**Kick-off: folding surveillance quadcopter**

Inspection crews and border patrols want a camera drone that one person carries in a rucksack and flies within a minute. We build it as a small specialist maker and sell through dealers, who also do repairs. Plan for 150 aircraft a year.

**Flight**
- Take-off mass 1,100 g with battery and camera.
- 30 minutes of hover on 150 W, from a 15.4 V pack that suits our dealers' chargers.
- Full thrust at least twice the weight, for wind.
- Touchdown at 1 m/s without damage.
- Dry weather only.

**Carrying**
- Folded, it fits a compartment of 320 × 200 × 180 mm.
- It folds and opens by hand, without tools. No arm may fold when its rotor is driven or braked hard.
- Set down folded on flat ground, it keeps its camera clear.

**Camera and computer**
- The only payload is a stabilised camera with a daylight and a thermal module. It must hold its view, anywhere from straight down to the horizon, while the aircraft leans 30° in any direction.
- Recognition runs on board. The computer is chosen: 54 × 44 mm, holes 48 × 38 mm apart, 7 W.

**Battery**
- It is changed in the field without tools.
- A pack that isn't fully home must not power the aircraft.

**Repair**
- Dealers must be able to change propellers, legs and arms at an ordinary electronics bench.

**Money**
- Factory cost aim: €2,500 an aircraft.
- Tooling: €15,000 at most for the whole product.

Processes and suppliers are open. I'd like the layout first, then a target-by-target check that says plainly what we miss.

The designer's answer:

**Half an hour on 75 Wh**

150 W for half an hour is 75 Wh. Four 5 Ah lithium polymer cells in series give 15.4 V and 77 Wh, so there is almost nothing to spare.

At 1,100 g each rotor carries 2.7 N. A 240 mm disc needs 13.3 W of ideal hover power for that (T^1.5/√(2ρA)), or 53 W for four. Electronics take about 17 W, so motors and propellers must turn 40 per cent of the remaining 133 W into lift. Discs of 180 mm would need 71 W and thus 53 per cent, which I don't expect from small propellers. I choose 240 mm.

I set full thrust at 6.7 N a rotor, 26.8 N in all. That takes 52 W ideally, or about 87 W at a figure of merit of 0.6. At 8,800 rpm this is 0.094 N·m. A 2210 outrunner of 920 rpm/V gives 0.0104 N·m per ampere, so 0.114 N·m at an 11 A limit. Its rating is 0.09 N·m, so full thrust is for gusts. It drives the propeller directly, on two 3 × 8 × 3 ball bearings.

**Arms that must pass each other**

The rotors stand 302 mm apart lengthwise and 312 to 319 mm across. The rear discs then clear the tail by about 10 mm. Fixed arms can't enter a 200 mm compartment, so all four fold by 114° about upright hinges, the rear pair forward and the front pair back.

With all arms at one height, a folded front arm would run into the rear hinge. The front arms therefore lie 62 mm lower and fold under the belly, and the rear arms fold along the flanks above them. The price is an order: front arms first. The blades fold too, each on its own pivot.

**A hinge without a lock to forget**

A latch or screw collar on each arm is one more thing to leave open. Instead, two sprung 4 mm balls in each knuckle run into 90° cones in hardened plates. Each cone lies 6° past the arm's stop, so the balls keep pressing the arm against it: 2 × 20 N × 7 mm = 0.28 N·m. The motor's peak is 0.11 N·m, so even hard braking can't fold an arm. Each rotor also turns the way its arm folds, so that its driving reaction presses the arm open.

The arm turns on a 6 mm stainless post in an acetal bush. About 2 N at a rear pod lifts the arm off its stop. That is easy by hand, but a snag in tall grass can do it too.

**Stiff arms with the wires inside**

A front rotor pulls 6.7 N at 173 mm, or 1.16 N·m at the hinge. A 10 × 11 mm nylon arm alone would bend about 6 mm. With an 8 × 6 mm carbon tube glued inside, it bends under 1 mm (FL³/3EI at 100 GPa), and the tube sees about 33 MPa. The tube is also the duct for three motor wires, the pod light's pair and, at the rear, an antenna lead. They pass round the hinge post and keep a slack bow in the hull for folding.

**Legs that fold with the arms**

Belly legs would stand in the front arms' way. Each leg hangs from its motor pod and slants inward, so it folds with the arm, and the feet still stand 190 mm apart behind and 228 mm in front. For a 1 m/s touchdown I allow 50 N on a rear foot, an estimate. With 59 mm of lever and a 220 mm³ section, that gives 13 MPa.

Folded, the feet lie behind the centre of mass, so the aircraft tips forward. A skid under the chin catches it.

**A tray with a lid**

The chassis carries arms, boards, battery and gimbal. Upper shell and canopy form one lid, held by eight screws from below. Nobody asks for flight in rain, so a 30 mm fan may draw outside air over the computer's heat sink. A sealed hull would have to pass that heat through 1.5 mm of nylon.

**A pack that is latched or dead**

The pack slides out rearward when two side buttons are squeezed. A sprung plunger pushes it back with about 23 N (10.5 mm × 2.15 N/mm). The contacts engage by 4.4 mm and the plunger moves the pack 6.5 mm, so an unlatched pack parts from its socket. Chamfers and ramps centre the pack before the contacts meet.

A hand can still hold the pack just short of its latches, where the contacts already touch. A small switch in the pack therefore rides on each button and closes only when the hook is out. The pack's output stays off until both are closed. In flight the pack ignores them, so a jolt can't cut the power.

**Holding the view**

Looking straight down with the nose 30° up needs 120° of downward pitch. Looking at the horizon with the nose 30° down needs 30° upward. I give 135° and 45°, with ±35° of roll and ±30° of yaw. The links are bent 2.5 mm aluminium sheet.

The motors drive directly. Even 70 g lying 10 mm off an axis takes 6.9 mN·m, against 20 rated for yaw and roll. The camera, under 40 g, takes 3.9 against 8 in pitch. Leads run through the hollow shafts, and hard stops keep them from winding up.

**What €15,000 of tooling buys**

Moulds for a chassis with forks and a cage would use up the budget alone. At 150 a year the hull, arms, legs and battery case are sintered PA12, which needs no draft and allows undercuts. Bearing, hinge and motor seats are cut to size afterwards, because a printed bore is too rough and too variable for them.

Only the blades earn moulds: 1,200 a year, thin, twisted and needing to be alike. They are glass-filled nylon, in two hands. Sheet parts are laser cut, round ones are turned from bar, and the heat sink and hub keepers are milled.

**Building and repairing**

Each arm is finished on the bench with its motor, leg, hinge post, balls and plates, held together by a clip on the post. The front arms go up under the belly and a bridge closes their forks. The rear arms drop in from above and the lid closes theirs. Boards follow, then the gimbal, nose and tail, the lid, and the propellers last.

**Check**

- Mass, 1,100 g: missed. The pieces add up to about 1,236 g by estimate. Hull, arms and legs must lose the 136 g, and the weight of the locking pins asked for below; whether their nylon can give up that much has to be worked out against the touchdown.
- 30 minutes on 150 W: missed. The rotors' 133 W rises with mass to the power 1.5, which makes about 175 W with the electronics. That is about 26 minutes to an empty pack, and less with a reserve. At 1,100 g it would be 31 minutes if motors and propellers reach the 40 per cent asked of them, which has to be measured; a reserve then needs larger cells, whose weight must be saved elsewhere.
- 15.4 V: met, with four cells of 3.85 V. That the pack suits our dealers' chargers isn't shown: they must charge to 17.6 V, or 4.4 V a cell, and need a lead for its blade connector. The dealers have to be asked.
- Thrust twice the weight: 26.8 N against 12.1 N, or 2.2 by calculation; to be tested.
- Touchdown at 1 m/s: to be tested, also at the pierced nylon round the hinges.
- Folded size: met, at about 284 × 172 × 160 mm over the blades.
- In the air within a minute: to be tested.
- Folding by hand: met. Holding under drive and braking: met by calculation, 0.28 against 0.11 N·m. Snags, and feet that drag in a drifting landing, remain the weak spot. Each arm needs a sprung pin that locks it open by itself and is pulled by hand to fold; the load a snag then puts on the hinge has to be worked out.
- Camera clear when folded: on flat ground by about 9 mm with the gimbal level in roll, but not shown for every position. Little is left if it hangs at its roll stop, as it can without power; that gap has to be worked out with the scatter of the printed pieces, and the skid made deeper if it doesn't suffice.
- View with 30° of lean: met in travel. Steadiness is to be tested, and so is how far propellers, nose bar and skid show at the edges of a wide picture.
- Computer: it fits, on four posts at 48 × 38 mm; cooling its 7 W is to be tested.
- Battery change: met. No power unless latched: met by calculation. While a hand holds the pack just short of its latches the contacts touch, but the cage presses the hooks 1.6 mm in, and each switch is open by about 1.2 mm, which leaves 0.4 mm for play and the scatter of printed pieces. Once let go, the pack parts by geometry. To be tested with dirt on the rails and the tail held up: as the last contact parts, the plunger's 12 to 13 N faces up to 8 N of grip and 3.5 N of pack weight. Half a newton to spare is too little to rely on, but a pack that sticks there stays off, because its hooks are still pressed in.
- Dealer repair: met for propellers and front legs, which are held by screws. Open for rear legs, which have an antenna lead threaded through them: the antenna is 8 mm wide and the lead's hole 3.4 mm, so the lead must be unsoldered at the foot or drawn out from the radio, and the slack or access for that has to be worked out. To be tested for arms: their motor wires are soldered to the power board, and the front arms' upper hinge screws lie under that board.
- Cost and tooling: not costed; suppliers' prices have to be set against the €2,500 and the €15,000 before release. Printed nylon, laser-cut sheet, bought carbon tube and moulds for the blades alone serve them.

The lighter nylon, the larger cells and the locking pins aren't in the model below yet. I won't release it without the pins.

design.py (build123d, millimetres) builds the pieces and their assembly, and ends with product, the parts list, where each made piece names the folder of its shop programs. Its other words: bodies: what moves as one, the first standing still; joins: how the copies of a body hold; joints: a tree, each at 0 in the pose drawn; stops: copies that meet at the end of a range; followers: pushed along until they touch; springs: their two ends; cables: drawn only; order: each copy with the way it comes from, and how far; show: about six seconds of the product at work; yearly: how many are made in a year; spec: the ratings, loads, sizes and flows of such a product; drives: what moves each axis; tools: tool points with their payload; balances: it walks, flies, swims or balances. Part 1 of 4:

FILE: design.py
"""Folding surveillance quadcopter. +x is forward, +y is the aircraft's left, the feet stand on z = 0."""
from functools import cache
from math import asin, atan2, cos, degrees, hypot, radians, sin, sqrt, tan
from typing import NamedTuple

from build123d import *


ADD, CUT, KEEP = Mode.ADD, Mode.SUBTRACT, Mode.INTERSECT
LEFT, RIGHT = 1, -1
SIDES = (LEFT, RIGHT)
LOWER, UPPER = -1, 1
ENDS = (LOWER, UPPER)


class Arm(NamedTuple):
    hinge: tuple  # x, y of the left hinge
    rotor: tuple  # x, y of the left rotor
    level: float  # height of the arm's middle
    hand: int  # the side whose arm folds anticlockwise
    skew: float  # the leg's heading against the arm's
    foot: tuple  # the foot's two edges, from the rotor's axis
    knee: tuple  # the leg's two faces at the height of the pod's lower rim


class Clip(NamedTuple):
    groove: float  # diameter
    thickness: float
    slot: float  # the groove's width
    outside: float


class WaveWasher(NamedTuple):
    bore: float
    outside: float
    thickness: float
    height: float  # as fitted
    waves: int


# Skeleton
REAR = Arm((-75, 39), (-151, 156), 111, RIGHT, 2, (66, 73), (5.5, 14.8))
FRONT = Arm((49, 20), (151, 159.5), 49, LEFT, 6, (48, 56), (3.7, 18))
ARMS = [(REAR, LEFT), (REAR, RIGHT), (FRONT, LEFT), (FRONT, RIGHT)]
FOLD = 114  # each arm's swing
ARM_OFFSET = 5  # the arm's middle lies beside its hinge
ARM_W, ARM_H, ARM_R = 10, 11, 3
SPAR_D, SPAR_BORE, SPAR_SEAT, SPAR_L, SPAR_END = 8, 6, 8.3, {REAR: 120, FRONT: 153}, 15  # the carbon tube in each arm, and its end from the rotor's axis
SPAR_MOUTH = -2.5  # behind the hinge, where the spar's seat is opened through the knuckle's rim and leaves it a square lip 1 thick
ROOT_W, ROOT_L, ROOT_TAPER = 14.5, {REAR: 31, FRONT: 38}, 9
POD_RISE = 18  # the pod's rim above the arm's middle

# Hull
WALL = 1.5
GAP = 0.2  # between printed pieces
SPLIT = 116.8  # the seam between chassis and upper shell
TAIL, HOOD_END, SHELL_END, CHEEK_END, NOSE = -108, -42, 62, 77, 148
BELLY, DECK = 55.5, 98.5  # undersides of the tub and of the deck over the battery
FRONT_WALL = 69  # outer face behind the gimbal
TRAY = 108  # underside of the nose
# Upper sections: x, half width at the seam, then (y, z) of the flank's crease and of the shoulder, then the crown's height
HOOD_ROWS = [(TAIL, 36.1, (35.9, 126), (28.5, 159), 160), (-75, 35, (33.6, 137), (29.5, 156), 157), (HOOD_END, 33, (31.2, 142), (30, 149), 150)]
BACK_ROWS = [(TAIL, 36.5, (36.5, 121), (36.4, 125), 126), (-75, 38.4, (37, 127), (35, 137), 137.8), (-42, 39.7, (37, 128), (32.8, 142.3), 142.6),
             (-8, 40.3, (37, 128), (30.5, 143), 143.8), (26, 40.8, (37.5, 127), (29, 143), 145.3),
             (62, 42, (39.5, 124), (28, 140), 143.3), (92, 39.3, (37.5, 123), (26, 135), 137.5), (118, 33, (31.8, 121.5), (23.5, 127), 129.5),
             (136, 26, (25.2, 119.5), (19.5, 121.5), 123), (NOSE, 19, (18.5, 117.8), (14.5, 118.2), 118.6)]
# Lower sections: x, half width at the seam, then (y, z) of the belt and of the waist, then the belly's half width
TUB_ROWS = [(TAIL, 36.5, (36.5, 111), (33, 80), 32), (-62, 39.1, (41, 111), (35.5, 80), 34), (-16, 40.1, (43.2, 110.5), (36.5, 80), 35.5),
            (30, 40.9, (43.6, 111.5), (37, 80), 35.5), (CHEEK_END + 1, 41.4, (42, 113), (36, 80), 34)]
TRAY_ROWS = [(FRONT_WALL - WALL, 41), (92, 40.6), (112, 36.2), (130, 30)]  # x, half width at the seam
TRAY_INSET = 7
TUB_EDGE = [(-15, DECK), (9, BELLY - 1)]  # the tub's slanted rear edge
CHEEK_EDGE = [(CHEEK_END, 104), (75.5, 82), (72.5, 65), (64, BELLY - 1)]
SHOULDER = [(-95, 36), (-85, 49.5), (-66, 50.5), (-47, 39), (-52, 29.5), (-66, 26.5), (-96, 26.5)]  # the rear fork's upper cheek
SHOULDER_TOP = 122.5
SHOULDER_BLEND, BLEND_RUN = [(43, -0.3), (39.3, 1.2), (36.5, 5)], [(-90, 1.2), (-71, 0), (-53.5, 1.5)]  # its arc, as y and height over the shoulder; x, and how far it is sunk there
SCOOP = [(-66, 34.6), (-12, 43.6)]  # takes the folded rear arm
DIMPLE_D, DIMPLE_DEPTH, DIMPLE_PITCH = 1.3, 0.5, (5, 2.2)
PANEL, PANEL_DEPTH = [(28, 122), (32, 118.3), (53, 118.3), (53, 134), (31, 134)], 0.5  # the sunk panel on each front flank: x, z
DUCT_WALL, DUCT_HALF, INTAKE_Z, INTAKE_SLOTS, INTAKE_W, INTAKE_PITCH = 1, 23, (143.8, 148), 7, 5.2, 6.4  # the fan's intake in the hood's forward step
CANOPY_GAP, CANOPY_T = 0.3, 1.9
CANOPY_REAR = -35
CANOPY_RIM_R, CANOPY_END_R = 0.8, 2  # its rim all round; its nose and the corners of its two horns
CANOPY_EDGE = [(CANOPY_REAR - 1, 121.5), (-30, 116), (-12, 107), (14, 97.5), (41, 88.5), (53, 83), (59, 77), (66, 70)]  # x, and z less |y|
NOTCH = [(CANOPY_REAR - 2, 10.6), (9, 4.6)]  # x, half width
WINDOW = [(-31, 5.2), (2.5, 2.3)]  # x, half width
WINDOW_SEAT = 140
LENS_DEPTH = 4
BAR_Z, BAR_HALF, RECESS_Z, RECESS_HALF, RECESS_DEPTH, LENS_LINE = (141, 146), 21, (139.5, 151), 26, 2.5, 106.5
LENS_BULGE, LENS_CREASE, LENS_FOOT = 2.5, 18, 31  # the middle panel stands proud between two facets
LENS_PAD_HALF, LENS_PAD_Z = 10, (151.5, 156)
NOSE_BAR = [(130.2, 25), (137.5, 32), (143.5, 32), (145, 22)]  # half of its plan
NOSE_BAR_LOW = 100
CAGE_Y, CAGE_REAR, CAGE_LOW = (24.4, 30), -89, 58.5
LEAD_IN = 2  # the chamfers of the pack's nose and of the cage's mouth
GUIDE_RAMP, GUIDE_PLAY = (24, 31), 0.15  # ramps that centre the pack before its contacts meet
CAGE_WINDOWS = [[(-81, 65), (-28, 65), (-50, 95), (-81, 95)], [(-12, 64.5), (2, 64.5), (-15, 92), (-31, 92)]]
CAGE_STRUT = [(-24, 62), (-14.5, 62), (-33.5, 92), (-46.5, 92)]

# Hinge
KNUCKLE_R, FORK_R, END_PLAY = 10.5, 11.5, 0.3
FORK_H = ARM_H + 2 * END_PLAY
PLATE_D, PLATE_T, PLATE_FLAT = 20, 2, 7.5
POCKET_LEAD = 1  # the chamfer on the flat of each plate's pocket; it turns the plate home from 9 degrees off, and leaves a land of 1
PLATE_BACK = FORK_H / 2 + PLATE_T  # from the arm's middle
POST_D, POST_HEAD, POST_HEAD_H, POST_FOOT = 6, 9, 2.5, 4.7  # the post, its head over the upper plate, and its foot under the lower one
POST_L, POST_PLAY, POST_THREAD = POST_FOOT + 2 * PLATE_BACK + POST_HEAD_H, 0.05, 8.5
POST_THREADS = [(0, POST_THREAD), (POST_L, POST_L - POST_THREAD)]
POST_CLIP = Clip(5, 0.7, 0.74, 11)  # DIN 6799 5; it holds arm, plates, balls and springs together on the post
HINGE_WASHER, BOSS_ROOF = (9, 3.2, 0.8), 2.5  # ISO 7093 M3
BUSH_D, BUSH_L, BUSH_PLAY = 8, FORK_H - 0.1, 0.03  # the arm is reamed to BUSH_D
BALL_D, BALL_R, BALL_POCKET, BALL_ANGLES = 4, 7, 4.2, {LOWER: 20, UPPER: 62}  # one ball runs on each plate, in grease
RAMP_D, RAMP_SLOPE, RAMP_PILOT = 5, 45, 2  # the cone is a 90 degree countersink; it draws the arm home from 14 degrees off
DETENT_LEAD = 6  # each cone lies this many degrees past its stop, so that the ball presses the arm against the stop
BALL_SEAT = BALL_D / 2 / cos(radians(RAMP_SLOPE)) - (RAMP_D / 2 - BALL_R * radians(DETENT_LEAD)) * tan(radians(RAMP_SLOPE))  # the ball's centre off its plate
DETENT_SPRING = dict(wire=0.7, outer=4, active_coils=6, free_length=9.6, fitted_length=7.8)  # 20 to 31 N; without friction the pair gives 0.29 N m at the stop and 0.34 at most
OPEN_STOPS, FOLDED_STOPS = {REAR: (1, 11), FRONT: (4.5, 13)}, {REAR: (17, 31), FRONT: (21, 29)}  # the stretch of each arm's root that meets a shoulder
CHIN_BAR, STOP_LOW = [(61, 19.5), (64, 22.8), (68, 22.8)], FRONT.level - 3  # half the plan of the bar that joins the front arms' open stops
RACE_R, RACE_H, RACE_MOUTH = 5.2, 4.8, (76, 112, 232)  # the wires' way round the post: it opens at these angles on the rim and at the root, and ends at the last
TIES = {REAR: (-46, 25.6, 111.5), FRONT: (61, 27, 88)}  # where each arm's wires are tied to a saddle in the hull
TIE_ROOM, TIE_W, TIE_T, SADDLE_BAR = 5, 2.5, 0.6, 2
BRIDGE_LOW, KEEL_HALF, KEEL_X = FRONT.level - PLATE_BACK - POST_FOOT, 8.5, (20, 60)
SKID, SKID_W = [(47, 38), (62, 24), (67, 24), (59, 42), (47, 42)], 6  # x, z; the folded aircraft leans on it, with its camera clear of the ground

# Pod, measured from its rim; +x points to the leg
POD_D, POD_H, POD_WALL = 30.5, 33, 1.4
POD_FLOOR = (-19.5, -17)
POD_BORE, POD_BORE_DEPTH, MOTOR_HOLE = 28.3, 14.5, 2.4  # 0.85 clear of the magnet ring; cut in one set-up with the motor's seat, pilot and screw holes
SADDLE_R, SADDLE_TOP, SADDLE_HALF, SADDLE_BLEND = 17.5, -7, 50, 1.5
CAP_H, CAP_R, CAP_WALL, LENS_HALF = 7, (14.6, 12.2), 1.2, 45
CAP_EDGE, CAP_SINK, CAP_VENTS, CAP_VENT = (3.5, 9.5), 3.5, (-7, -3.4, 0.2, 3.8), (2, 9.6)  # the cap's edge behind the leg, at top and bottom, and its air slots
POD_VENT_R, POD_VENTS = 10.8, [(28, 44), (108, 62), (190, 62), (288, 44)]  # arcs in the motor's seat: start, span
LEG_SCREWS, POST_R = [(0, 8.8), (0, -8.8)], 2.4  # they hold cap, light board and leg to two posts in the pod
LEG_W, GROOVE_DEPTH, GROOVE_RIM = 23.5, 3.5, 1.3
EAR_TOP, EAR_GAP, TENON_TOP, TENON_GAP = -27.5, 12, -23, 5  # the leg's head inside the pod
PAD, PAD_T, PAD_PROUD = (4, 14), 2, 0.4
ANTENNA, ANTENNA_FEED, FEED_PAD, THIN_BOARD = (62, 8), 34.4, 1.3, 0.8  # the dipole, its middle from the foot, and the pads of its coax from there
POD_LIGHT_R, POD_LIGHT_EDGE, POD_LIGHT_NOTCH, POD_LIGHT_LEAD = 12.4, 3.5, 10, -1.9

# Motor 2210, measured from the pod's rim
SHAFT_D, SHAFT_Z = 3, (-21.5, 10.5)
BEARING_D, BEARING_W = 8, 3
BASE_PILOT, BASE_LOW = 11, POD_FLOOR[0] + 0.1  # the spigot that centres the motor; the pod is reamed to BASE_PILOT
MOTOR_PLATE_T, MOTOR_PLATE_ARM, MOTOR_PLATE_RING = 1, 5, (7.4, 12.2)  # spreads the motor screws' load on the nylon
PRELOAD_WASHER = WaveWasher(6.2, 7.8, 0.08, 0.5, 3)  # under the upper bearing; it takes up 0.2 either way
BASE_D, BASE_T, BASE_PCD, BASE_TOP, BASE_SHOULDER_D, BASE_BORE = 21, 2.8, 16, -2, 11.5, 6.8
STATOR_D, STATOR_BORE, STATOR_Z, TEETH = 22, 10, (-12.5, -2.5), 12
RING_D, RING_BORE, RING_Z, MAGNETS, MAGNET_T = 26.6, 25.2, (-13, 0.8), 14, 1.4
BELL_PROFILE = [(RING_D / 2, 1.8), (12.6, 1.8), (12.6, 2.8), (10, 5.5), (6.5, 7)]  # radius, height
BELL_TOP, BELL_LOW, BELL_BORE, BELL_CEILING = 7, -2.2, 23.4, 2.3
VENTS, VENT_R, VENT_W, VENT_SPAN = 6, 10.6, 2, 24
BASE_NECK, BELL_SPIGOT = STATOR_BORE - 0.04, RING_BORE - 0.04  # glued seats
BASE_SPIGOT, FLOATING_SEAT = BASE_PILOT - 0.05, BEARING_D + 0.01  # sliding seats
BELL_SEAT, BEARING_SEAT = SHAFT_D - 0.02, BEARING_D - 0.01  # pressed seats
SHAFT_CLIP = Clip(2.3, 0.6, 0.64, 6)  # DIN 6799 2.3

# Propeller; diagonal rotors turn the same way, so there are two of each hand
PROP_R, PIVOT_R, HUB_SCREW_R = 120, 9.5, 4.1
HUB_T, HUB_END_R, HUB_MID_R = 2.5, 3.3, 6.5
ROOT_R, ROOT_T, ROOT_HALF = 3.2, 4.1, 4.3
BLADE_WASHER = WaveWasher(3.5, 6, 0.1, 0.5, 2)  # 4 N, for 5 N mm of friction against the blade's 1.2 of weight
SLEEVE_D, SLEEVE_H = 3.4, ROOT_T + BLADE_WASHER.height
KEEPER_L, KEEPER_W, KEEPER_T, KEEPER_R, KEEPER_SEAT = 26, 7.6, 3, 1, 1
BLADE_SWING = 103  # from the pivots' line, until the root meets the head of a hub screw
BLADE_HEADINGS = (-45.2, -46.7, -45.3, -49.9)
BLADE_LAG = 14  # the blades' line against the pivots' line
# Blade sections: distance from the pivot, leading and trailing edge (across, height above the root's underside), thickness
BLADE_ROWS = [(5.5, (ROOT_HALF, ROOT_T / 2), (-ROOT_HALF, ROOT_T / 2), ROOT_T), (12, (5.8, 2.6), (-7.8, 0.1), 2.8), (21.5, (6.2, 2.8), (-12.7, -2.8), 2.2), (50, (4.9, 2.8), (-9.9, -1.9), 1.8),
              (80, (3, 2.7), (-7.6, -0.3), 1.4), (PROP_R - PIVOT_R, (1.1, 2.5), (-5.7, 1.3), 1.1)]
BLADE_SPANS, BLADE_EDGE = (BLADE_ROWS[:2], BLADE_ROWS[1:3], BLADE_ROWS[2:]), 0.6

# Gimbal
YAW_X, PITCH_X, PITCH_Z = 102, 112.5, 70.5
SHEET, BEND_R = 2.5, 2.5
YAW_ARM_TOP, YAW_ARM_BACK, ARM_END_R, YAW_ARM_W = 106, 74.5, 9, 12
YOKE_TOP, YOKE_HALF, YOKE_W, YOKE_END_R = 93, 20.3, 6, 6.8
BIG_MOTOR, SMALL_MOTOR = (22, 11, 12, 2, 6), (16, 9, 9, 1.6, 4.4)  # diameter, height, screw circle, thread, bore for the leads
GROMMET_WALL = 0.25
GIMBAL_PLATE_T, DAMPER_H, DAMPER_D, DAMPER_NECK = 1.5, 7.5, 8.5, 4
DAMPERS = [(x, s * y) for x, y in ((84, 20), (118, 17)) for s in SIDES]
CONTROLLER_PITCH = 20
# Hard stops, two to five degrees past the controller's ranges, keep the leads from winding up when the power is off
YAW_PEGS, PEG_D = [(YAW_X - 10.4, s * 17.1) for s in SIDES], 4
ROLL_STOP, HORN_W, HORN_REACH = 39, 5, 20  # the yoke's two horns meet the flanks of the yaw arm's tongue squarely, over its whole thickness
TONGUE_W, TONGUE_DROP, TONGUE_PAST = 6, 14.5, 1  # the tongue's width, its top below the roll axis, and its tip past the horns
PITCH_LUG_R, PITCH_LUG_D, PITCH_LUGS = 10.3, 2.6, (17, 253)
CAMERA_X, CAMERA_Z, CAMERA_HALF, CAMERA_R, CAMERA_WALL, CAMERA_SPLIT = (-17, 12.5), (-12, 11), 19, 5, 1.3, -1.8
CAMERA_SCREWS = [(-12.4, 6.4), (-12.4, -7.4)]  # x, z
CAMERA_VENT = (-13, -0.5)  # x, z
ZOOM_Y, THERMAL_Y = -8.8, 4.2
IDLER, IDLER_RELIEF = (2, 5, 2.3), 3.8  # bearing 682: bore, outside, width
IDLER_SEAT, PIN_JOURNAL = IDLER[1] + 0.04, IDLER[0] - 0.02  # glued, and sliding
PIN_L, PIN_M, PIN_PITCH, PIN_THREAD_L, PIN_RELIEF = 6, 3, 0.35, 2.8, (2.5, 1)  # the pitch pin is screwed into the yoke; its relief's diameter and length
PIN_HEAD, PIN_SLOT = (13, 1.2), (6, 1, 0.7)  # its head is the round face at the yoke's end, and squares it to the leg; the driver's slot

# Battery
PACK_HALF, PACK_Z, PACK_FRONT, PACK_REAR, PACK_WALL, PACK_SEAM = 24, (58, 98), 41, (-95.5, -102.5), 1.2, 88
CELL, CELL_REAR = (107, 43, 8.4), -75.8  # the four leave 4 mm, or 12 per cent, to swell into
CELL_PAD, CELL_PAD_Y = (100, 8, 5), 15  # soft strips on the top cell's edges
LID_LAP, LAP_T = 4, 0.9  # the lid's glued tongues inside the case
BMS, BMS_X, CARRIER_WALL, CARRIER_BAY = (45, 37), 34, 0.8, 21
PLUG_Z, PLUG, CONTACTS, CONTACT_PITCH, BLADE, BLADE_REACH = 83, (22, 10), 10, 2, (0.7, 5), 4.4
PLUS_SIDE = RIGHT  # of the pack's contacts, of the red lead and of the power board's inlet; the two middle contacts are the SMBus
OVERTRAVEL = 1.5  # of the pack past its latches: the buttons' play takes 0.2 of it, and the scatter of pack and cage 0.75 at most
BULKHEAD = (PACK_FRONT + OVERTRAVEL, PACK_FRONT + OVERTRAVEL + WALL)
PLUG_FACE = BULKHEAD[1] - OVERTRAVEL - GAP  # the plug enters the bulkhead, and never meets the socket's body
# The ejector pushes an unlatched pack out until its contacts are 1.3 mm apart or more, so that only a latched pack gives power
EJECTOR_Z, EJECTOR_STROKE, EJECTOR_D, EJECTOR_HEAD, EJECTOR_STEM, EJECTOR_GUIDE = 70, 6.5, 10, 1.5, 4, 4
EJECTOR_SPRING = dict(wire=0.9, outer=EJECTOR_D, active_coils=4, free_length=19, fitted_length=8.5)  # 23 N latched, 12 N as the last contact parts, 9 N right out
EJECTOR_CLIP = Clip(3.2, 0.6, 0.64, 7)  # DIN 6799 3.2
EJECTOR_SEAT = PACK_FRONT + EJECTOR_HEAD + EJECTOR_SPRING["fitted_length"]
EJECTOR_GROOVE = EJECTOR_SEAT + EJECTOR_GUIDE + EJECTOR_STROKE - PACK_FRONT  # from its face
EJECTOR_L = EJECTOR_GROOVE + EJECTOR_CLIP.slot + 1.2
BUTTON_Z, BUTTON_IN, BUTTON_TRAVEL, BUTTON_FRONT, HOOK_X = (77.2, 87.8), 19.7, 2.2, -93.3, (-83.3, -77.8)
BUTTON_REAR, BUTTON_RIBS, RIB_H = -100.3, 3, 0.8
MARKS, MARK, MARK_PITCH, MARK_Z = 7, (1.2, 4), 3.2, 85  # the row of slots in the pack's rear face
BUTTON_SPRING = dict(wire=0.45, outer=4, active_coils=9, free_length=18, fitted_length=13.5)
BUTTON_SPRING_AT = (-92, 82.5)  # x, z
PRONG_X, PRONG_TIP, GUIDE_X = (-85.5, -82.5), 5.7, (-97.5, -80.5)  # a prong slides in the case and keeps each button square
LATCH_SWITCH, LATCH_SWITCH_Y, LATCH_PLUNGER = (3.8, 5, 4.5), 12.5, (1.2, 1.25)  # depth, width and height; the plunger's diameter, and its length while the prong holds it in
LATCH_NOTCH = (0.2, 3.4, 1.2)  # in the prong, start and end from the plunger, and depth; it begins to let the plunger out when the hook is 0.8 in, and the switch is open by 1.2
OUTLET_X, OUTLET_HALF, OUTLET_Z = -95.3, 14, 94  # the lid's scoop under the deck's air outlet
SWITCH_X = -86
PACK_FLOOR = PACK_Z[0] + PACK_WALL
# On the battery board, from its middle
TAB_Y, TAB_ROWS, TAB_SLOT = 15, [(n + 0.5) * CELL[2] - BMS[1] / 2 for n in range(4)], (7, 1)
PLUG_ROW, CONTACT_SLOT, SWITCH_LEAD, THERMISTOR_LEAD = PLUG_Z - PACK_FLOOR - BMS[1] / 2, (4.4, 0.9), (13.4, 16.5), (2.2, 16.5)

# Boards and units
BOARD_T, BOARD_LEVEL = 1.6, 104
POWER, POWER_X, POWER_HOLES, POWER_HOLE_D = (70, 62), 30, [(x, s * 27) for x in (-31.5, 3) for s in SIDES], 2.8  # the holes take up the scatter of the printed posts
PHASE_X, PHASE_PITCH, PHASE_Y = {REAR: -15.3, FRONT: 20.7}, 8.2, 28.2  # where the motor wires are soldered
BATTERY_PADS = [(30.5, s * 3.6) for s in (PLUS_SIDE, -PLUS_SIDE)]  # plus, minus
LIGHT_SOCKETS = {REAR: (-31.5, 19), FRONT: (-31.5, 11.5)}
POWER_SOCKETS = {"flight": (-31.5, 0), "computer": (-25.3, 4.6), "radio": (-25.3, -3.6), "gimbal": (24.4, 0)}
FLIGHT_SOCKETS = {"power": (15, 3.8), "battery": (15, -6), "receiver": (-7.6, 15.2), "compass": (0.4, 15.2), "gimbal": (7.9, 15.2), "computer": (-15.2, 4.5), "tail": (-15.2, -3.3),
                  "status": (-8, -15.2), "radio": (-1, -15.2), "flow": (7.5, -15.2)}
SOCKET_H = 4.3  # JST SH, upright
FLIGHT, FLIGHT_X, FLIGHT_PITCH, FLIGHT_POSTS, GROMMET_D, GROMMET_H = 38, -25, 30.5, 117, 4, 4
COMPUTER, COMPUTER_X, COMPUTER_HOLES = (54, 44), -72, (48, 38)
SINK, SINK_HOLES, SINK_LEVEL, SINK_BASE, SINK_H, FIN_T, FIN_PITCH = (44, 31), (39, 12), BOARD_LEVEL + 6.5, 2, 10, 1, 4
SINK_BAY, SINK_LEAD = 2 * FIN_PITCH + FIN_T / 2, 3  # half width and corner radius of the two side bays
FAN, FAN_H, FAN_PITCH = 30, 10, 24
RADIO, RADIO_X, RADIO_HOLES = (22, 44), FLIGHT_X, [(0, 19), (0, -19)]
RADIO_CAN, RADIO_SINK = (19, 24, 4.6), (19, 19, 6)
RECEIVER, RECEIVER_X, SHELF_X, SHELF_LEVEL = 28, 38, (15, SHELL_END), 124
STATUS_BOARD, STATUS_X, STATUS_TOP, STATUS_LEAD = (30, 39), -15, 134, (-9, -9)
TAIL_BOARD, TAIL_BOARD_AT, TAIL_BOARD_PITCH, TAIL_LEAD = (46, 14), (-99.5, 144), 38, (0, -4.2)
STEREO_Y, STEREO_Z = 17.5, 108.5
COMPASS, COMPASS_X = (8, 12, 3), 138
FLOW_EYES = [(26, 0), (32.5, 0)]
PORT_AT, PORT, PORT_FACE, PORT_DEPTH, PORT_PLAY = (28, 89), (28, 9), 43, 15.6, 0.3  # x, z on the left flank; the module's size, and its play on each side
PORT_EARS, PORT_EAR_Z, PORT_EAR_HOLE, PORT_SCREWS = 39.4, (-3.2, -2), 2.8, [(s * 17, 0) for s in SIDES]  # the ears are screwed onto two ledges, which set the module's depth
PORT_RECESS = (PORT_EARS + 2 * PORT_PLAY, PORT[1] + 2 * PORT_PLAY)
USB_X, CARD_X, CARD_SLOT = -7, 6.5, (11.4, 1.2, 14.7)  # room for a 12.35 x 6.5 USB-C overmould, and for an 11 x 15 microSD card
COVER_T, COVER_GRIP, TETHER, ANCHOR, COVER_TAB = 2, 0.3, (6, 3), (4, 7), (3.5, 5)

# Screws into nylon and resin: 2.2 thread-forming
PILOT, RESIN_PILOT, CLEAR, BOSS_D, HEAD_ROOM = 1.7, 1.9, 2.4, 5.2, 4.8
TAIL_SCREWS = [(x, s * y) for x, y in ((-92.5, 28.5), (-54, 32.8)) for s in SIDES]
NOSE_SCREWS = [(x, s * y) for x, y in ((76, 29), (102, 28)) for s in SIDES]
SHELF_SCREWS = [(x, s * 21) for x in (20, 57) for s in SIDES]
HORN_SCREWS = [(STATUS_X, s * 16) for s in SIDES]
LENS_SCREWS = [(-101.5, s * 27) for s in SIDES]
BAR_SCREWS, BAR_TAB = [(125.5, s * 8) for s in SIDES], 2
SOCKET_DEPTH, SOCKET_SCREWS = 7, [(BULKHEAD[1] + 3.5, s * 13.5) for s in SIDES]


# Features that many pieces use
def block(x, y, z, mode=ADD):
    """A box between the limits given."""
    with Locations((sum(x) / 2, sum(y) / 2, sum(z) / 2)):
        Box(abs(x[1] - x[0]), abs(y[1] - y[0]), abs(z[1] - z[0]), mode=mode)


def rods(d, z, places=((0, 0),), mode=ADD):
    """Upright cylinders between two heights: bosses, or holes."""
    with Locations(*[(x, y, sum(z) / 2) for x, y in places]):
        Cylinder(d / 2, abs(z[1] - z[0]), mode=mode)


def prism(points, span, plane=Plane.XY, mode=ADD, radius=0):
    """A polygon, with round corners if a radius is given, drawn out along the plane's normal."""
    with BuildSketch(plane.offset(min(span))) as outline:
        Polygon(*anticlockwise(points), align=None)
        if radius:
            fillet(outline.vertices(), radius)
    extrude(outline.sketch, abs(span[1] - span[0]), dir=plane.z_dir, mode=mode)


def turned(profile, mode=ADD, start=0, span=360):
    """A profile of (radius, height) turned about z."""
    with BuildSketch(Plane.XZ.rotated((0, 0, start))) as half:
        Polygon(*anticlockwise(profile), align=None)
    revolve(half.sketch, Axis.Z, span, mode=mode)


def ring(radii, z, mode=ADD, start=0, span=360):
    turned([(radii[0], z[0]), (radii[1], z[0]), (radii[1], z[1]), (radii[0], z[1])], mode, start, span)


def anticlockwise(points):
    points = list(points)
    return points if sum(a[0] * b[1] - a[1] * b[0] for a, b in zip(points, points[1:] + points[:1])) > 0 else points[::-1]


def polar(r, angle):
    return r * cos(radians(angle)), r * sin(radians(angle))


def circle_of(d, count, start=0):
    return [polar(d / 2, start + k * 360 / count) for k in range(count)]


def corners(pitch_x, pitch_y, x=0):
    return [(x + i * pitch_x / 2, j * pitch_y / 2) for i in SIDES for j in SIDES]


def shifted(places, x):
    return [(x + a, b) for a, b in places]


def on_side(points, side):
    return [(x, side * y) for x, y in points]


def both_sides(half):
    return [*half, *on_side(half[::-1], RIGHT)]


def centred(size):
    return -size / 2, size / 2


def other_hand(piece):
    with BuildPart() as part:
        add(mirror(piece, Plane.XZ, mode=Mode.PRIVATE))
    return part.part


def tube(outside, bore, length):
    with BuildPart() as part:
        ring((bore / 2, outside / 2), (0, length))
    return part.part


# The hull's lofts
def section(x, points, blends, grow, past):
    """A hull section that begins and ends on the seam. Its sides are offset by grow, its seam side by past, and its corners blended."""
    spots = [Vector(y, z) for y, z in points]
    lines = []
    for k, (a, b) in enumerate(zip(spots, spots[1:] + spots[:1])):
        way = (b - a).normalized()
        lines.append((a + Vector(way.Y, -way.X) * (past if k == len(spots) - 1 else grow), way))
    spots = [p + u * ((q - p).cross(v).Z / u.cross(v).Z) for (p, u), (q, v) in zip(lines[-1:] + lines[:-1], lines)]
    spots = [Vector(x, p.X, p.Y) for p in spots]
    edges, here = [], spots[0]
    for before, corner, after, (back, on) in zip(spots, spots[1:], spots[2:], blends):
        start, end = corner + (before - corner) * back, corner + (after - corner) * on
        edges += [Edge.make_line(here, start)] + ([Edge.make_bezier(start, corner, end)] if back else [])
        here = end
    return Wire([*edges, Edge.make_line(here, spots[-1]), Edge.make_line(spots[-1], spots[0])])


def upper_loft(rows, crease, shoulder, grow, past):
    blends = [crease, shoulder, (0.6, 0.6), shoulder[::-1], crease[::-1]]
    return Solid.make_loft([section(x, [(w, SPLIT), a, b, (0, top), (-b[0], b[1]), (-a[0], a[1]), (-w, SPLIT)], blends, grow, past) for x, w, a, b, top in rows])


@cache
def hood(grow=0.0, past=0.0):
    return upper_loft(HOOD_ROWS, (0, 0), (0.28, 0.3), grow, past)


@cache
def back(grow=0.0, past=0.0):
    return upper_loft(BACK_ROWS, (0.3, 0.2), (0.25, 0.2), grow, past)


@cache
def tub(grow=0.0, past=0.0):
    blends = [(0, 0), (0.3, 0.3), (0.3, 0.1), (0.1, 0.3), (0.3, 0.3), (0, 0)]
    halves = [(x, [(w, SPLIT), belt, waist, (low, BELLY)]) for x, w, belt, waist, low in TUB_ROWS]
    return Solid.make_loft([section(x, [(-y, z) for y, z in half] + half[::-1], blends, grow, past) for x, half in halves])


@cache
def nose_tray(grow=0.0, past=0.0):
    return Solid.make_loft([section(x, [(-w, SPLIT), (TRAY_INSET - w, TRAY), (w - TRAY_INSET, TRAY), (w, SPLIT)], [(0, 0)] * 2, grow, past) for x, w in TRAY_ROWS])


def clipped(solid, x, y=(-60, 60), z=(0, 200)):
    with BuildPart() as part:
        add(solid)
        block(x, y, z, KEEP)
    return part.part


# Where the arms, pods and rotors lie
def arm_length(arm):
    return sqrt((arm.rotor[0] - arm.hinge[0]) ** 2 + (arm.rotor[1] - arm.hinge[1]) ** 2 - ARM_OFFSET**2)


def fold_sense(arm, side):
    return side * arm.hand


def heading(arm, side):
    straight = degrees(atan2(side * (arm.rotor[1] - arm.hinge[1]), arm.rotor[0] - arm.hinge[0]))
    return straight + fold_sense(arm, side) * degrees(atan2(ARM_OFFSET, arm_length(arm)))


def hinge_at(arm, side):
    return Pos(arm.hinge[0], side * arm.hinge[1], arm.level) * Rot(0, 0, heading(arm, side))


def pod_on_arm(arm, sense=1):
    return Pos(arm_length(arm), -sense * ARM_OFFSET, POD_RISE) * Rot(0, 0, 180 + sense * arm.skew)


def pod_at(arm, side):
    return hinge_at(arm, side) * pod_on_arm(arm, fold_sense(arm, side))


def ball_at(arm, side, end):
    """On the arm's middle plane, with z pointing away from the ball's plate."""
    return hinge_at(arm, side) * Pos(*polar(BALL_R, fold_sense(arm, side) * BALL_ANGLES[end])) * Rot(90 + 90 * end, 0, 0)


def plate_at(arm, side, end):
    """On the plate's back, with z pointing to the arm."""
    return hinge_at(arm, side) * Rot(0, 0, fold_sense(arm, side) * (BALL_ANGLES[end] + FOLD / 2)) * Rot(90 + 90 * end, 0, 0) * Pos(0, 0, -PLATE_BACK)


def tie_at(arm, side):
    """On the middle of the wires, with z along them and x toward the saddle."""
    x, y, z = TIES[arm]
    return Pos(x, side * y, z) * Rot(0, 90 if arm is REAR else 0, 0)


def tie_saddle(arm, side):
    top = TIE_ROOM / 2
    with BuildPart() as part:
        block((top, TIES[arm][2] - DECK - 1 if arm is REAR else FRONT_WALL - WALL / 2 - TIES[arm][0]), centred(TIE_ROOM - 0.2), centred(TIE_W + 4))
        block((top + SADDLE_BAR, top + SADDLE_BAR + 1.4), centred(TIE_ROOM), centred(TIE_W + 0.6), CUT)
    return tie_at(arm, side) * part.part


def make_cable_tie():
    with BuildPart() as part:
        with BuildSketch(), Locations((SADDLE_BAR / 2, 0)):
            RectangleRounded(TIE_ROOM + SADDLE_BAR + 2 * TIE_T, TIE_ROOM + 2 * TIE_T, TIE_T + 0.2)
            RectangleRounded(TIE_ROOM + SADDLE_BAR, TIE_ROOM, 0.1, mode=CUT)
        extrude(amount=TIE_W / 2, both=True)
        block((-TIE_ROOM / 2 - 3, -TIE_ROOM / 2 - 0.1), centred(3.5), centred(4))
    return part.part


def hinge_seat(arm, side, end):
    """What a fork's cheek gives up for its detent plate, and for the post's head or for its clip and foot."""
    with BuildPart() as part:
        flat, mouth = -PLATE_FLAT - GAP, PLATE_T + 0.1
        rods(PLATE_D + 2 * GAP, (0, mouth))
        prism([(flat, 0), (flat, PLATE_T - POCKET_LEAD), (flat - POCKET_LEAD - 0.1, mouth), (-PLATE_D, mouth), (-PLATE_D, 0)], centred(2 * PLATE_D), Plane.XZ, CUT)
        if end == UPPER:
            turned([(0, 0), (POST_HEAD / 2 + 0.5, 0), (POST_HEAD / 2, -0.5), (POST_HEAD / 2, -POST_HEAD_H), (0, -POST_HEAD_H)])
        else:
            rods(POST_CLIP.outside + 3 * GAP, (-POST_CLIP.thickness - GAP, 0))
            rods(POST_D, (-POST_FOOT - 1, 0))
    return plate_at(arm, side, end) * part.part


def arm_stop(arm, side, folded, depth, z):
    """A shoulder that the side of the arm's root meets at one end of its swing."""
    sense, face = fold_sense(arm, side), -ARM_OFFSET - ARM_W / 2
    across = (face + ROOT_W, face + ROOT_W + depth) if folded else (face, face - depth)
    with BuildPart() as part:
        block((FOLDED_STOPS if folded else OPEN_STOPS)[arm], [sense * y for y in across], [level - arm.level for level in z])
        rods(2 * KNUCKLE_R + 1, centred(FORK_H), mode=CUT)
    return hinge_at(arm, side) * Rot(0, 0, sense * FOLD * folded) * part.part


def shoulder_plan(side, level):
    with BuildSketch(Plane.XY.offset(level)) as plan:
        Polygon(*anticlockwise(on_side(SHOULDER, side)), align=None)
        fillet(plan.vertices(), 3)
    return plan.sketch


# Hull
def tub_room():
    with BuildPart() as part:
        add(tub(-WALL, 1))
        prism([(TAIL - 1, DECK + WALL), (BULKHEAD[1], DECK + WALL), (BULKHEAD[1], DECK), (TUB_EDGE[0][0] - 3, DECK), (TUB_EDGE[0][0] - 3, 50), (TAIL - 1, 50)], (-60, 60), Plane.XZ, CUT)
        block((FRONT_WALL - WALL, FRONT_WALL), (-60, 60), (50, TRAY + WALL), CUT)
        prism([(CHIN_BAR[0][0], 50), (CHIN_BAR[0][0], BELLY + WALL), (FRONT_WALL, BELLY + 8), (FRONT_WALL, 50)], (-60, 60), Plane.XZ, CUT)  # a solid chin
        for side in SIDES:  # the wall behind the scoop
            prism(on_side([(x, y - WALL) for x, y in SCOOP] + [(x, 60) for x, _ in SCOOP[::-1]], side), (DECK, SPLIT + 2), mode=CUT)
    return part.part


def battery_cage(side):
    front = BULKHEAD[0] + 0.5
    with BuildPart() as part:
        y = sorted(-side * v for v in CAGE_Y)
        prism([(CAGE_REAR + 3.5, CAGE_LOW), (TUB_EDGE[1][0] + 1, CAGE_LOW), (TUB_EDGE[0][0] + 4, DECK + 0.5), (CAGE_REAR, DECK + 0.5), (CAGE_REAR, 88)], y, Plane.XZ)
        inner = part.faces().sort_by(Axis.Y)[0 if side == LEFT else -1]
        chamfer(inner.edges().sort_by(Axis.X)[:2], 0.75 * LEAD_IN)
        prism(CAGE_STRUT, sorted(-side * v for v in (CAGE_Y[1] - 1, CAGE_Y[1] + 1)), Plane.XZ)
        for window in CAGE_WINDOWS:
            prism(window, (-40, 40), Plane.XZ, CUT, 0.6)
        # The latch's notch, and the rail that carries the pack
        block(HOOK_X, (side * (CAGE_Y[0] - 1), side * (CAGE_Y[0] + 2.2)), (BUTTON_Z[0] - 0.7, BUTTON_Z[1] + 0.7), CUT)
        rail = [(20, BELLY + 0.5), (26.5, BELLY + 0.5), (CAGE_Y[1] - 0.5, CAGE_LOW + 0.5), (CAGE_Y[0], CAGE_LOW + 0.5), (CAGE_Y[0], PACK_Z[0] - 0.1), (20, PACK_Z[0] - 0.1)]
        prism([(side * a, z) for a, z in rail], (CAGE_REAR + 4, front), Plane.YZ)
        prism([(CAGE_REAR + 3, PACK_Z[0] - 1.4), (CAGE_REAR + 4 + 2 * LEAD_IN, PACK_Z[0]), (CAGE_REAR + 3, PACK_Z[0])], centred(2 * CAGE_Y[0]), Plane.XZ, CUT)
        # The ramps that centre the pack's nose from the side and from above
        start, end, flank, top = *GUIDE_RAMP, PACK_HALF + GUIDE_PLAY, PACK_Z[1] + GUIDE_PLAY
        prism(on_side([(start, flank + 1), (end, flank), (front, flank), (front, flank + 2.2), (start, flank + 2.2)], side), (CAGE_LOW, PLUG_Z - 5))
        prism([(start, DECK + 0.1), (end, top), (front, top), (front, DECK + 0.1)], (side * 14, side * 18), Plane.XZ)
    return part.part


def arm_pocket(side):
    """The room that a rear arm sweeps, with the scoop in the flank."""
    x, y = REAR.hinge
    with BuildPart() as part:
        z = (REAR.level - FORK_H / 2, SPLIT + 1)
        rods(2 * KNUCKLE_R + 1, z, [(x, side * y)])
        prism(on_side([(x - 9.5, y - 6), (x - 14.5, y + 1), (x - 22, y + 14), (SCOOP[1][0], y + 14), SCOOP[1], SCOOP[0]], side), z)
    return part.part


def rear_stops(side):
    """The flank swells under the shoulder to stop the open arm; a pad in the scoop stops the folded one."""
    with BuildPart() as part:
        add(arm_stop(REAR, side, False, 10, (DECK + 2.5, SPLIT)))
        extrude(shoulder_plan(side, DECK), SPLIT - DECK, mode=KEEP)
        add(arm_stop(REAR, side, True, 2.5, (DECK + 0.5, SPLIT)))
    return part.part


def ejector_housing(wall):
    """The cup on the bulkhead that holds the ejector's spring and guides its stem, or without a wall the room in it."""
    cup, guide, mouth, end = EJECTOR_D / 2 + 0.5 + wall, EJECTOR_STEM / 2 + 0.3 + wall, BULKHEAD[0], EJECTOR_SEAT + EJECTOR_GUIDE
    with BuildPart() as part:
        turned([(0, mouth), (cup + 0.5, mouth), (cup, mouth + 0.5), (cup, EJECTOR_SEAT + wall), (guide + 0.5, EJECTOR_SEAT + wall), (guide, EJECTOR_SEAT + wall + 0.5), (guide, end), (0, end)])
    return Pos(0, 0, EJECTOR_Z) * Rot(0, 90, 0) * part.part

def make_chassis():
    floor, tray_floor = DECK + WALL, TRAY + WALL
    rear_hinges = [(REAR.hinge[0], s * REAR.hinge[1]) for s in SIDES]
    front_hinges = [(FRONT.hinge[0], s * FRONT.hinge[1]) for s in SIDES]
    with BuildPart() as part:
        add(tub())
        prism([(TAIL - 1, DECK), *TUB_EDGE, (TAIL - 1, BELLY - 1)], (-60, 60), Plane.XZ, CUT)
        with BuildSketch(Plane.XZ) as cheek:
            with BuildLine():
                edge = Spline(*CHEEK_EDGE)
                Polyline(edge @ 1, (90, BELLY - 1), (90, SPLIT + 1), (CHEEK_END, SPLIT + 1), edge @ 0)
            make_face()
        extrude(cheek.sketch, 60, both=True, mode=CUT)
        add(tub_room(), mode=CUT)
        add(nose_tray() - nose_tray(-WALL, 1))
        add([battery_cage(s) for s in SIDES])
        block(BULKHEAD, (-27, 27), (BELLY + 1, DECK + 1))
        # Rear forks
        for side in SIDES:
            with Locations((REAR.hinge[0], side * REAR.hinge[1], DECK)):
                Cone(FORK_R - 2, FORK_R, 2.5, align=(Align.CENTER, Align.CENTER, Align.MIN))
        rods(2 * FORK_R, (DECK + 2.5, REAR.level - FORK_H / 2), rear_hinges)
        add([arm_pocket(s) for s in SIDES], mode=CUT)
        add([rear_stops(s) for s in SIDES])
        add([hinge_seat(REAR, s, LOWER) for s in SIDES], mode=CUT)
        # Front forks' upper cheeks with their webs to the bulkhead, and the open stops
        rods(2 * FORK_R, (FORK_TOP, PACK_Z[0] - 0.1), front_hinges)
        with BuildSketch(Plane.XY.offset(BELLY + 1)) as bosses:
            with Locations(*front_hinges):
                Circle(FORK_R - GAP)
            with Locations((BULKHEAD[0] + 0.5, 0)):
                Rectangle(4 * FORK_R, 100, align=(Align.MIN, Align.CENTER), mode=KEEP)
        extrude(bosses.sketch, BOSS_TOP - BELLY - 1)
        for y in (side * (FRONT.hinge[1] + s * 6) for side in SIDES for s in SIDES):
            prism([(BULKHEAD[1] - 0.5, BOSS_TOP - 1), (FRONT.hinge[0] + 8, BOSS_TOP - 1), (BULKHEAD[1] - 0.5, PLUG_Z - 6)], (y - WALL / 2, y + WALL / 2), Plane.XZ)
        add([arm_stop(FRONT, s, False, 4, (STOP_LOW, BELLY + 2)) for s in SIDES])
        prism(both_sides(CHIN_BAR), (STOP_LOW, BELLY + 3))
        add([hinge_seat(FRONT, s, UPPER) for s in SIDES], mode=CUT)
        rods(3.4, (FORK_TOP, BOSS_TOP), front_hinges, CUT)
        # Posts for the boards, the battery socket and the lid, and the gimbal's yaw stops
        posts = shifted(POWER_HOLES, POWER_X) + corners(*COMPUTER_HOLES, COMPUTER_X) + shifted(RADIO_HOLES, RADIO_X)
        rods(BOSS_D, (DECK + 0.5, BOARD_LEVEL), posts)
        rods(BOSS_D, (DECK + 0.5, FLIGHT_POSTS), corners(FLIGHT_PITCH, FLIGHT_PITCH, FLIGHT_X))
        rods(PILOT, (FLIGHT_POSTS - 7, FLIGHT_POSTS), corners(FLIGHT_PITCH, FLIGHT_PITCH, FLIGHT_X), CUT)
        rods(BOSS_D + 2, (DECK + 0.5, SPLIT), TAIL_SCREWS)
        rods(BOSS_D, (DECK + 0.5, floor + 4), LENS_SCREWS)
        rods(BOSS_D, (TRAY + 0.5, tray_floor + 2.5), NOSE_SCREWS)
        rods(BOSS_D + 1, (TRAY - 4.5, TRAY + 0.5), BAR_SCREWS)
        rods(PEG_D, (YAW_ARM_TOP - SHEET - GAP, TRAY + 0.5), YAW_PEGS)
        for x, y in SOCKET_SCREWS:
            block((BULKHEAD[0] + 0.5, x + 2.6), (y - 2.6, y + 2.6), (PLUG_Z - 12, PLUG_Z - 5))
        rods(PILOT, (DECK - 0.1, floor + 5), posts + LENS_SCREWS, CUT)
        rods(PILOT, (TRAY - 5, tray_floor), BAR_SCREWS, CUT)
        rods(PILOT, (PLUG_Z - 13, PLUG_Z - 5), SOCKET_SCREWS, CUT)
        rods(CLEAR, (DECK, SPLIT), TAIL_SCREWS + NOSE_SCREWS, CUT)
        rods(HEAD_ROOM, (DECK - 0.1, SPLIT - 4), TAIL_SCREWS, CUT)
        add([tie_saddle(*a) for a in ARMS])
        add(ejector_housing(WALL))
        add(ejector_housing(0), mode=CUT)
        # Ways for the gimbal, the wires and the air
        rods(BIG_MOTOR[0] + 5, (TRAY - 1, tray_floor + 1), [(YAW_X, 0)], CUT)
        rods(DAMPER_NECK, (TRAY - 1, tray_floor + 1), DAMPERS, CUT)
        prism(both_sides([(FRONT.hinge[0] - 3, 6.5), (FRONT.hinge[0] + 8, 6.5)]), (BELLY - 1, BELLY + 3), mode=CUT, radius=2)
        block(BULKHEAD, centred(PLUG[0] + 1.2), [PLUG_Z + z for z in centred(PLUG[1] + 1.2)], CUT)
        with Locations(Plane.YZ.offset(FRONT_WALL - WALL / 2)):
            with Locations((0, 88)), GridLocations(4.5, 0, 11, 1):
                Box(2.2, 32, WALL + 1, mode=CUT)
        with Locations((-99, 0, DECK + WALL / 2)), GridLocations(0, 4, 1, 7):
            Box(6, 2, WALL + 1, mode=CUT)
        with Locations((-33, 0, DECK + WALL / 2)), GridLocations(4, 68, 7, 2):
            Box(2, 6, WALL + 1, mode=CUT)
        rods(7.6, (DECK - 0.1, floor + 1), [(PORT_AT[0], s * 34) for s in SIDES], CUT)
        # The data port's frame on the left flank, with its ledges and the bed of the cover's tether and tab
        with Locations(PORT_PLACE):
            end, face, ledge = PORT_RECESS[0] / 2, COVER_T + GAP, PORT_EAR_Z[0]
            block((-end - TETHER[0] - ANCHOR[0] - WALL, end + 2), centred(PORT_RECESS[1] + 2 * WALL), (face - 6, face))
            block(centred(PORT_RECESS[0] + 2 * WALL), centred(PORT_RECESS[1] + 2 * WALL), (ledge - 6, face))
            block(centred(PORT_RECESS[0]), centred(PORT_RECESS[1]), (ledge, face), CUT)
            block(centred(PORT[0] + 2 * PORT_PLAY), centred(PORT_RECESS[1]), (ledge - 6, face), CUT)
            rods(PILOT, (ledge - 6, ledge), PORT_SCREWS, CUT)
            cover_straps(GAP, (GAP, COVER_T + 1), CUT)
    return part.part


def cover_straps(grow, z, mode):
    """The port cover's tether with its anchor, and the tab that it is lifted by."""
    end = PORT_RECESS[0] / 2
    block((-end - TETHER[0], 1 - end), centred(TETHER[1] + 2 * grow), z, mode)
    block((-end - TETHER[0] - ANCHOR[0] - grow, grow - end - TETHER[0]), centred(ANCHOR[1] + 2 * grow), z, mode)
    block((end - 1, end + COVER_TAB[0]), centred(COVER_TAB[1] + 2 * grow), z, mode)


def side_panel(layer, side):
    with BuildPart() as part:
        add(layer)
        prism(PANEL, (-side * 33, -side * 50), Plane.XZ, KEEP)
    return part.part


def air_duct(grow):
    """From a skirt round the fan's inlet up to the hood, and forward to the hood's step."""
    half, skirt = FAN / 2 + 2 * GAP + grow, FAN_TOP - 3 + grow
    rear, front = COMPUTER_X - half, COMPUTER_X + half
    with BuildPart() as part:
        prism([(rear, skirt), (front, skirt), (front, FAN_TOP + 3 - grow / 2), (HOOD_END - WALL, INTAKE_Z[0] - 0.4 - 1.5 * grow), (HOOD_END - WALL, 165), (rear, 165)], centred(60), Plane.XZ)
        prism(both_sides([(rear, half), (front - grow, half), (HOOD_END - 4, DUCT_HALF + 1.2 * grow), (HOOD_END, DUCT_HALF + 1.2 * grow)]), (skirt, 165), mode=KEEP)
        add(hood(grow - WALL, 1), mode=KEEP)
    return part.part


def dimples():
    """The dimples of the right flank, each square to the skin."""
    skin, holes = back() - side_panel(back() - back(-PANEL_DEPTH, 1), RIGHT), []
    for row in range(9):
        z = 122 + row * DIMPLE_PITCH[1]
        for column in range(15):
            x = -24 + (column + row % 2 / 2) * DIMPLE_PITCH[0]
            if 138 - (x + 24) < z < 139 - 0.25 * (x + 13):
                point, normal = min(skin.find_intersection_points(Axis((x, -60, z), (0, 1, 0))), key=lambda hit: hit[0].Y)
                holes.append(Solid.make_cylinder(DIMPLE_D / 2, 2 * DIMPLE_DEPTH, Plane(point - normal * DIMPLE_DEPTH, z_dir=normal)))
    return holes


def window_plan(grow):
    (x0, w0), (x1, w1) = WINDOW
    return both_sides([(x0 - grow, w0 + grow), (x1 + grow, w1 + grow)])


def shoulder_blend(side):
    """The hollow blend from a shoulder's top into the flank; it runs out at both ends."""
    with BuildPart() as part:
        for x, sunk in BLEND_RUN:
            foot, middle, head = [(side * (y - sunk), SHOULDER_TOP + z - sunk) for y, z in SHOULDER_BLEND]
            with BuildSketch(Plane.YZ.offset(x)):
                with BuildLine():
                    ThreePointArc(foot, middle, head)
                    Polyline(head, (head[0], foot[1]), foot)
                make_face()
        loft()
    return part.part


def make_upper_shell():
    with BuildPart() as part:
        add(hood())
        add(clipped(back(), (TAIL - 1, SHELL_END)))
        add([shoulder_blend(s) for s in SIDES])
        add(clipped(hood(-WALL, 1), (TAIL - 1, HOOD_END - WALL)), mode=CUT)
        add(back(-WALL, 1), mode=CUT)
        add([side_panel(back(-1, 1) - back(-WALL - PANEL_DEPTH, 2), s) for s in SIDES])
        add([side_panel(back(1, 1) - back(-PANEL_DEPTH, 2), s) for s in SIDES], mode=CUT)
        # The fan's duct and its intake
        add(air_duct(DUCT_WALL))
        add(air_duct(0), mode=CUT)
        with GridLocations(0, INTAKE_PITCH, 1, INTAKE_SLOTS):
            block((HOOD_END - WALL - 1, HOOD_END + 1), centred(INTAKE_W), INTAKE_Z, CUT)
        # The opening under the canopy, and the shelf for the satellite receiver
        prism(both_sides([(SHELF_X[0], 27), (45, 32), (SHELL_END + 1, 34)]), (SHELF_LEVEL, 150), mode=CUT)
        add(clipped(back(-WALL / 2, 1), SHELF_X, z=(SHELF_LEVEL, SHELF_LEVEL + WALL)))
        rods(CLEAR, (SHELF_LEVEL - 1, SHELF_LEVEL + 3), SHELF_SCREWS, CUT)
        with Locations((RECEIVER_X, 0, SHELF_LEVEL)), GridLocations(0, 46, 1, 2):
            Box(24, 12, 6, mode=CUT)
        for side in SIDES:
            plan = shoulder_plan(side, SHOULDER_TOP - 2.5)
            extrude(plan, SHOULDER_TOP - 2.5 - SPLIT, dir=(0, 0, -1))
            extrude(plan, 2.5, taper=35)
        add([hinge_seat(REAR, s, UPPER) for s in SIDES], mode=CUT)
        rods(BOSS_D, (SPLIT, SPLIT + 7.5), TAIL_SCREWS)
        rods(PILOT, (SPLIT, SPLIT + 6.3), TAIL_SCREWS, CUT)
        block((TAIL + LENS_DEPTH + GAP, TAIL + 2 * LENS_DEPTH), centred(24), (HOOD_ROWS[0][-1] - 5, HOOD_ROWS[0][-1] - 1.5))  # backs the tail lens's top rim
        # The status window's seat, and the cups that take the canopy's rear bosses
        prism(window_plan(2.6), (WINDOW_SEAT, 142.9))
        prism(window_plan(0.1), (WINDOW_SEAT - 1, 150), mode=CUT, radius=1.6)
        rods(BOSS_D + 2.8, (STATUS_TOP, 142.5), HORN_SCREWS)
        rods(BOSS_D + 0.4, (STATUS_TOP + 1.2, 150), HORN_SCREWS, CUT)
        rods(CLEAR, (STATUS_TOP - 1, 141), HORN_SCREWS, CUT)
        right = dimples()
        add(right + [hole.mirror(Plane.XZ) for hole in right], mode=CUT)
    return part.part


def canopy_bosses():
    with BuildPart() as part:
        for places, foot in ((HORN_SCREWS, STATUS_TOP + 1.2), (SHELF_SCREWS, SHELF_LEVEL + WALL), (NOSE_SCREWS, TRAY + WALL + 2.5)):
            rods(BOSS_D, (foot, 150), places)
            rods(PILOT, (foot, foot + 7.3), places, CUT)
        add(back(CANOPY_GAP + CANOPY_T / 2, 6), mode=KEEP)
    return part.part


def make_canopy():
    with BuildPart() as part:
        add(clipped(back(CANOPY_GAP + CANOPY_T, -GAP), (CANOPY_REAR, NOSE + 1)))
        add(clipped(back(CANOPY_GAP, 1), (TAIL, NOSE - 3)), mode=CUT)
        for side in SIDES:
            slant = Plane((0, 0, 0), x_dir=(1, 0, 0), z_dir=(0, side, 1))
            with BuildSketch(slant) as waste:
                with BuildLine():
                    edge = Spline(*[(x, -side * h / sqrt(2)) for x, h in CANOPY_EDGE])
                    Polyline(edge @ 1, (CANOPY_EDGE[-1][0], 0), (CANOPY_EDGE[0][0], 0), edge @ 0)
                make_face()
            extrude(waste.sketch, 160, dir=slant.z_dir, mode=CUT)
        notches = []
        for level, flare in ((141, -1.5), (150, 3)):
            with BuildSketch(Plane.XY.offset(level)) as notch:
                Polygon(*anticlockwise(both_sides([(NOTCH[0][0], NOTCH[0][1] + flare), (NOTCH[1][0] + flare, NOTCH[1][1] + flare)])), align=None)
                fillet(notch.vertices().group_by(Axis.X)[-1], 3.5 + flare)
            notches.append(notch.sketch)
        loft(notches, mode=CUT)
        # The nose and the horns' corners are rounded, and then the rim where the cut faces meet the skin
        fillet([e for e in part.edges().filter_by_position(Axis.X, NOSE - 0.01, NOSE + 1) if e.center().Z > SPLIT + 2 * GAP], CANOPY_END_R)
        fillet([e for e in part.edges().filter_by_position(Axis.X, TAIL, CANOPY_REAR + 0.01) if e.bounding_box().size.Z > CANOPY_T / 2 and e.length < 2 * CANOPY_T], CANOPY_END_R)
        skin = back(CANOPY_GAP + CANOPY_T, -GAP).shell()
        rim = [e for face in part.faces() if skin.distance_to(face.center()) > GAP and face.center().Z > SPLIT + 2 * GAP and face.center().X < SHELL_END for e in face.edges()]
        fillet([e for e in rim if skin.distance_to(e @ 0.5) < 0.01 and (e @ 0.5).Z > SPLIT + 2 * GAP], CANOPY_RIM_R)
        add(canopy_bosses())
    return part.part


def make_status_window():
    with BuildPart() as part:
        prism(window_plan(0), (WINDOW_SEAT, 150), radius=1.5)
        add(back(0.4), mode=KEEP)
        prism(window_plan(2), (WINDOW_SEAT - 1.2, WINDOW_SEAT), radius=2)  # flange
    return part.part


def tail_opening(inset):
    """The outline inside the tail's rim, where it is smallest."""
    _, half, crease, shoulder, top = HOOD_ROWS[0]
    side = [(half - 1.5, DECK), (half, 110), (crease[0] - 0.2, crease[1]), (shoulder[0], shoulder[1] - 0.8)]  # square lower corners
    points = side + [(0, top - 0.8)] + [(-y, z) for y, z in side[::-1]]
    blends = [(0, 0), (0, 0), (0.28, 0.3), (0.6, 0.6), (0.3, 0.28), (0, 0), (0, 0)]
    return Face(section(TAIL, points, blends, -inset, -inset))


def make_tail_lens():
    board_x, board_z = TAIL_BOARD_AT
    floor = DECK + WALL
    with BuildPart() as part:
        extrude(tail_opening(WALL + GAP), LENS_DEPTH, dir=(1, 0, 0))
        extrude(Pos(WALL, 0, 0) * tail_opening(2 * WALL + GAP), LENS_DEPTH, dir=(1, 0, 0), mode=CUT)
        prism(both_sides([(TAIL - LENS_BULGE, LENS_CREASE), (TAIL, LENS_FOOT), (TAIL + 1, LENS_FOOT)]), (LENS_LINE + 0.5, RECESS_Z[0]))
        prism(both_sides([(TAIL - LENS_BULGE + WALL, LENS_CREASE), (TAIL + WALL, LENS_FOOT)]), (LENS_LINE + 0.5 + WALL, RECESS_Z[0] - WALL), mode=CUT)
        prism([(TAIL + 1, LENS_PAD_Z[0]), (TAIL - 1.2, LENS_PAD_Z[0]), (TAIL, LENS_PAD_Z[1]), (TAIL + 1, LENS_PAD_Z[1])], centred(2 * LENS_PAD_HALF), Plane.XZ)
        block((TAIL + 1, TAIL + LENS_DEPTH), centred(2 * RECESS_HALF + 2), (RECESS_Z[0] - 1.2, RECESS_Z[1] + 0.6))
        for depth, inset in ((-0.1, 0), (RECESS_DEPTH, 1.8)):
            with BuildSketch(Plane.YZ.offset(TAIL + depth)):
                Polygon(*[(s * (y - inset), z) for s in SIDES for y, z in ((RECESS_HALF + 1.5, RECESS_Z[0] + inset), (RECESS_HALF - 1.5, RECESS_Z[1] - inset))[::s]], align=None)
        loft(mode=CUT)
        prism(both_sides([(TAIL - 1, BAR_HALF - 1.5), (TAIL + 1, BAR_HALF), (TAIL + 3, BAR_HALF)]), BAR_Z)
        block((TAIL - 1, TAIL + 0.5), (-40, 40), (LENS_LINE - 0.5, LENS_LINE + 0.5), CUT)
        # Feet, and posts for the light board
        for x, y in LENS_SCREWS:
            block((TAIL + 1, x + 2.8), (y - 3, y + 3), (floor + 4, floor + 6))
        rods(CLEAR, (floor, floor + 7), LENS_SCREWS, CUT)
        with Locations(Plane.YZ):
            posts = [(s * TAIL_BOARD_PITCH / 2, board_z) for s in SIDES]
            rods(BOSS_D, (TAIL + LENS_DEPTH - 0.5, board_x), posts)
            rods(RESIN_PILOT, (board_x - 5.4, board_x), posts, CUT)
    return part.part


def make_nose_bar():
    rear, front = NOSE_BAR[0][0], NOSE_BAR[-1][0]
    eyes = [(s * STEREO_Y, STEREO_Z) for s in SIDES]
    with BuildPart() as part:
        prism(both_sides(NOSE_BAR), (NOSE_BAR_LOW, SPLIT), radius=0.8)
        # The cameras' room, their windows and the tab for the screws
        block((rear - 1, front - WALL), centred(2 * NOSE_BAR[0][1] - 3), (NOSE_BAR_LOW + WALL, SPLIT - WALL), CUT)
        block((BAR_SCREWS[0][0] - 3, rear + 2), (-11.5, 11.5), (TRAY + WALL, TRAY + WALL + BAR_TAB))
        block((rear, rear + 2), (-11.5, 11.5), (NOSE_BAR_LOW + 1, TRAY + WALL + BAR_TAB))
        rods(CLEAR, (TRAY, SPLIT), BAR_SCREWS, CUT)
        with Locations(Plane.YZ):
            rods(7.2, (front - 3, front + 1), eyes, CUT)
    return part.part
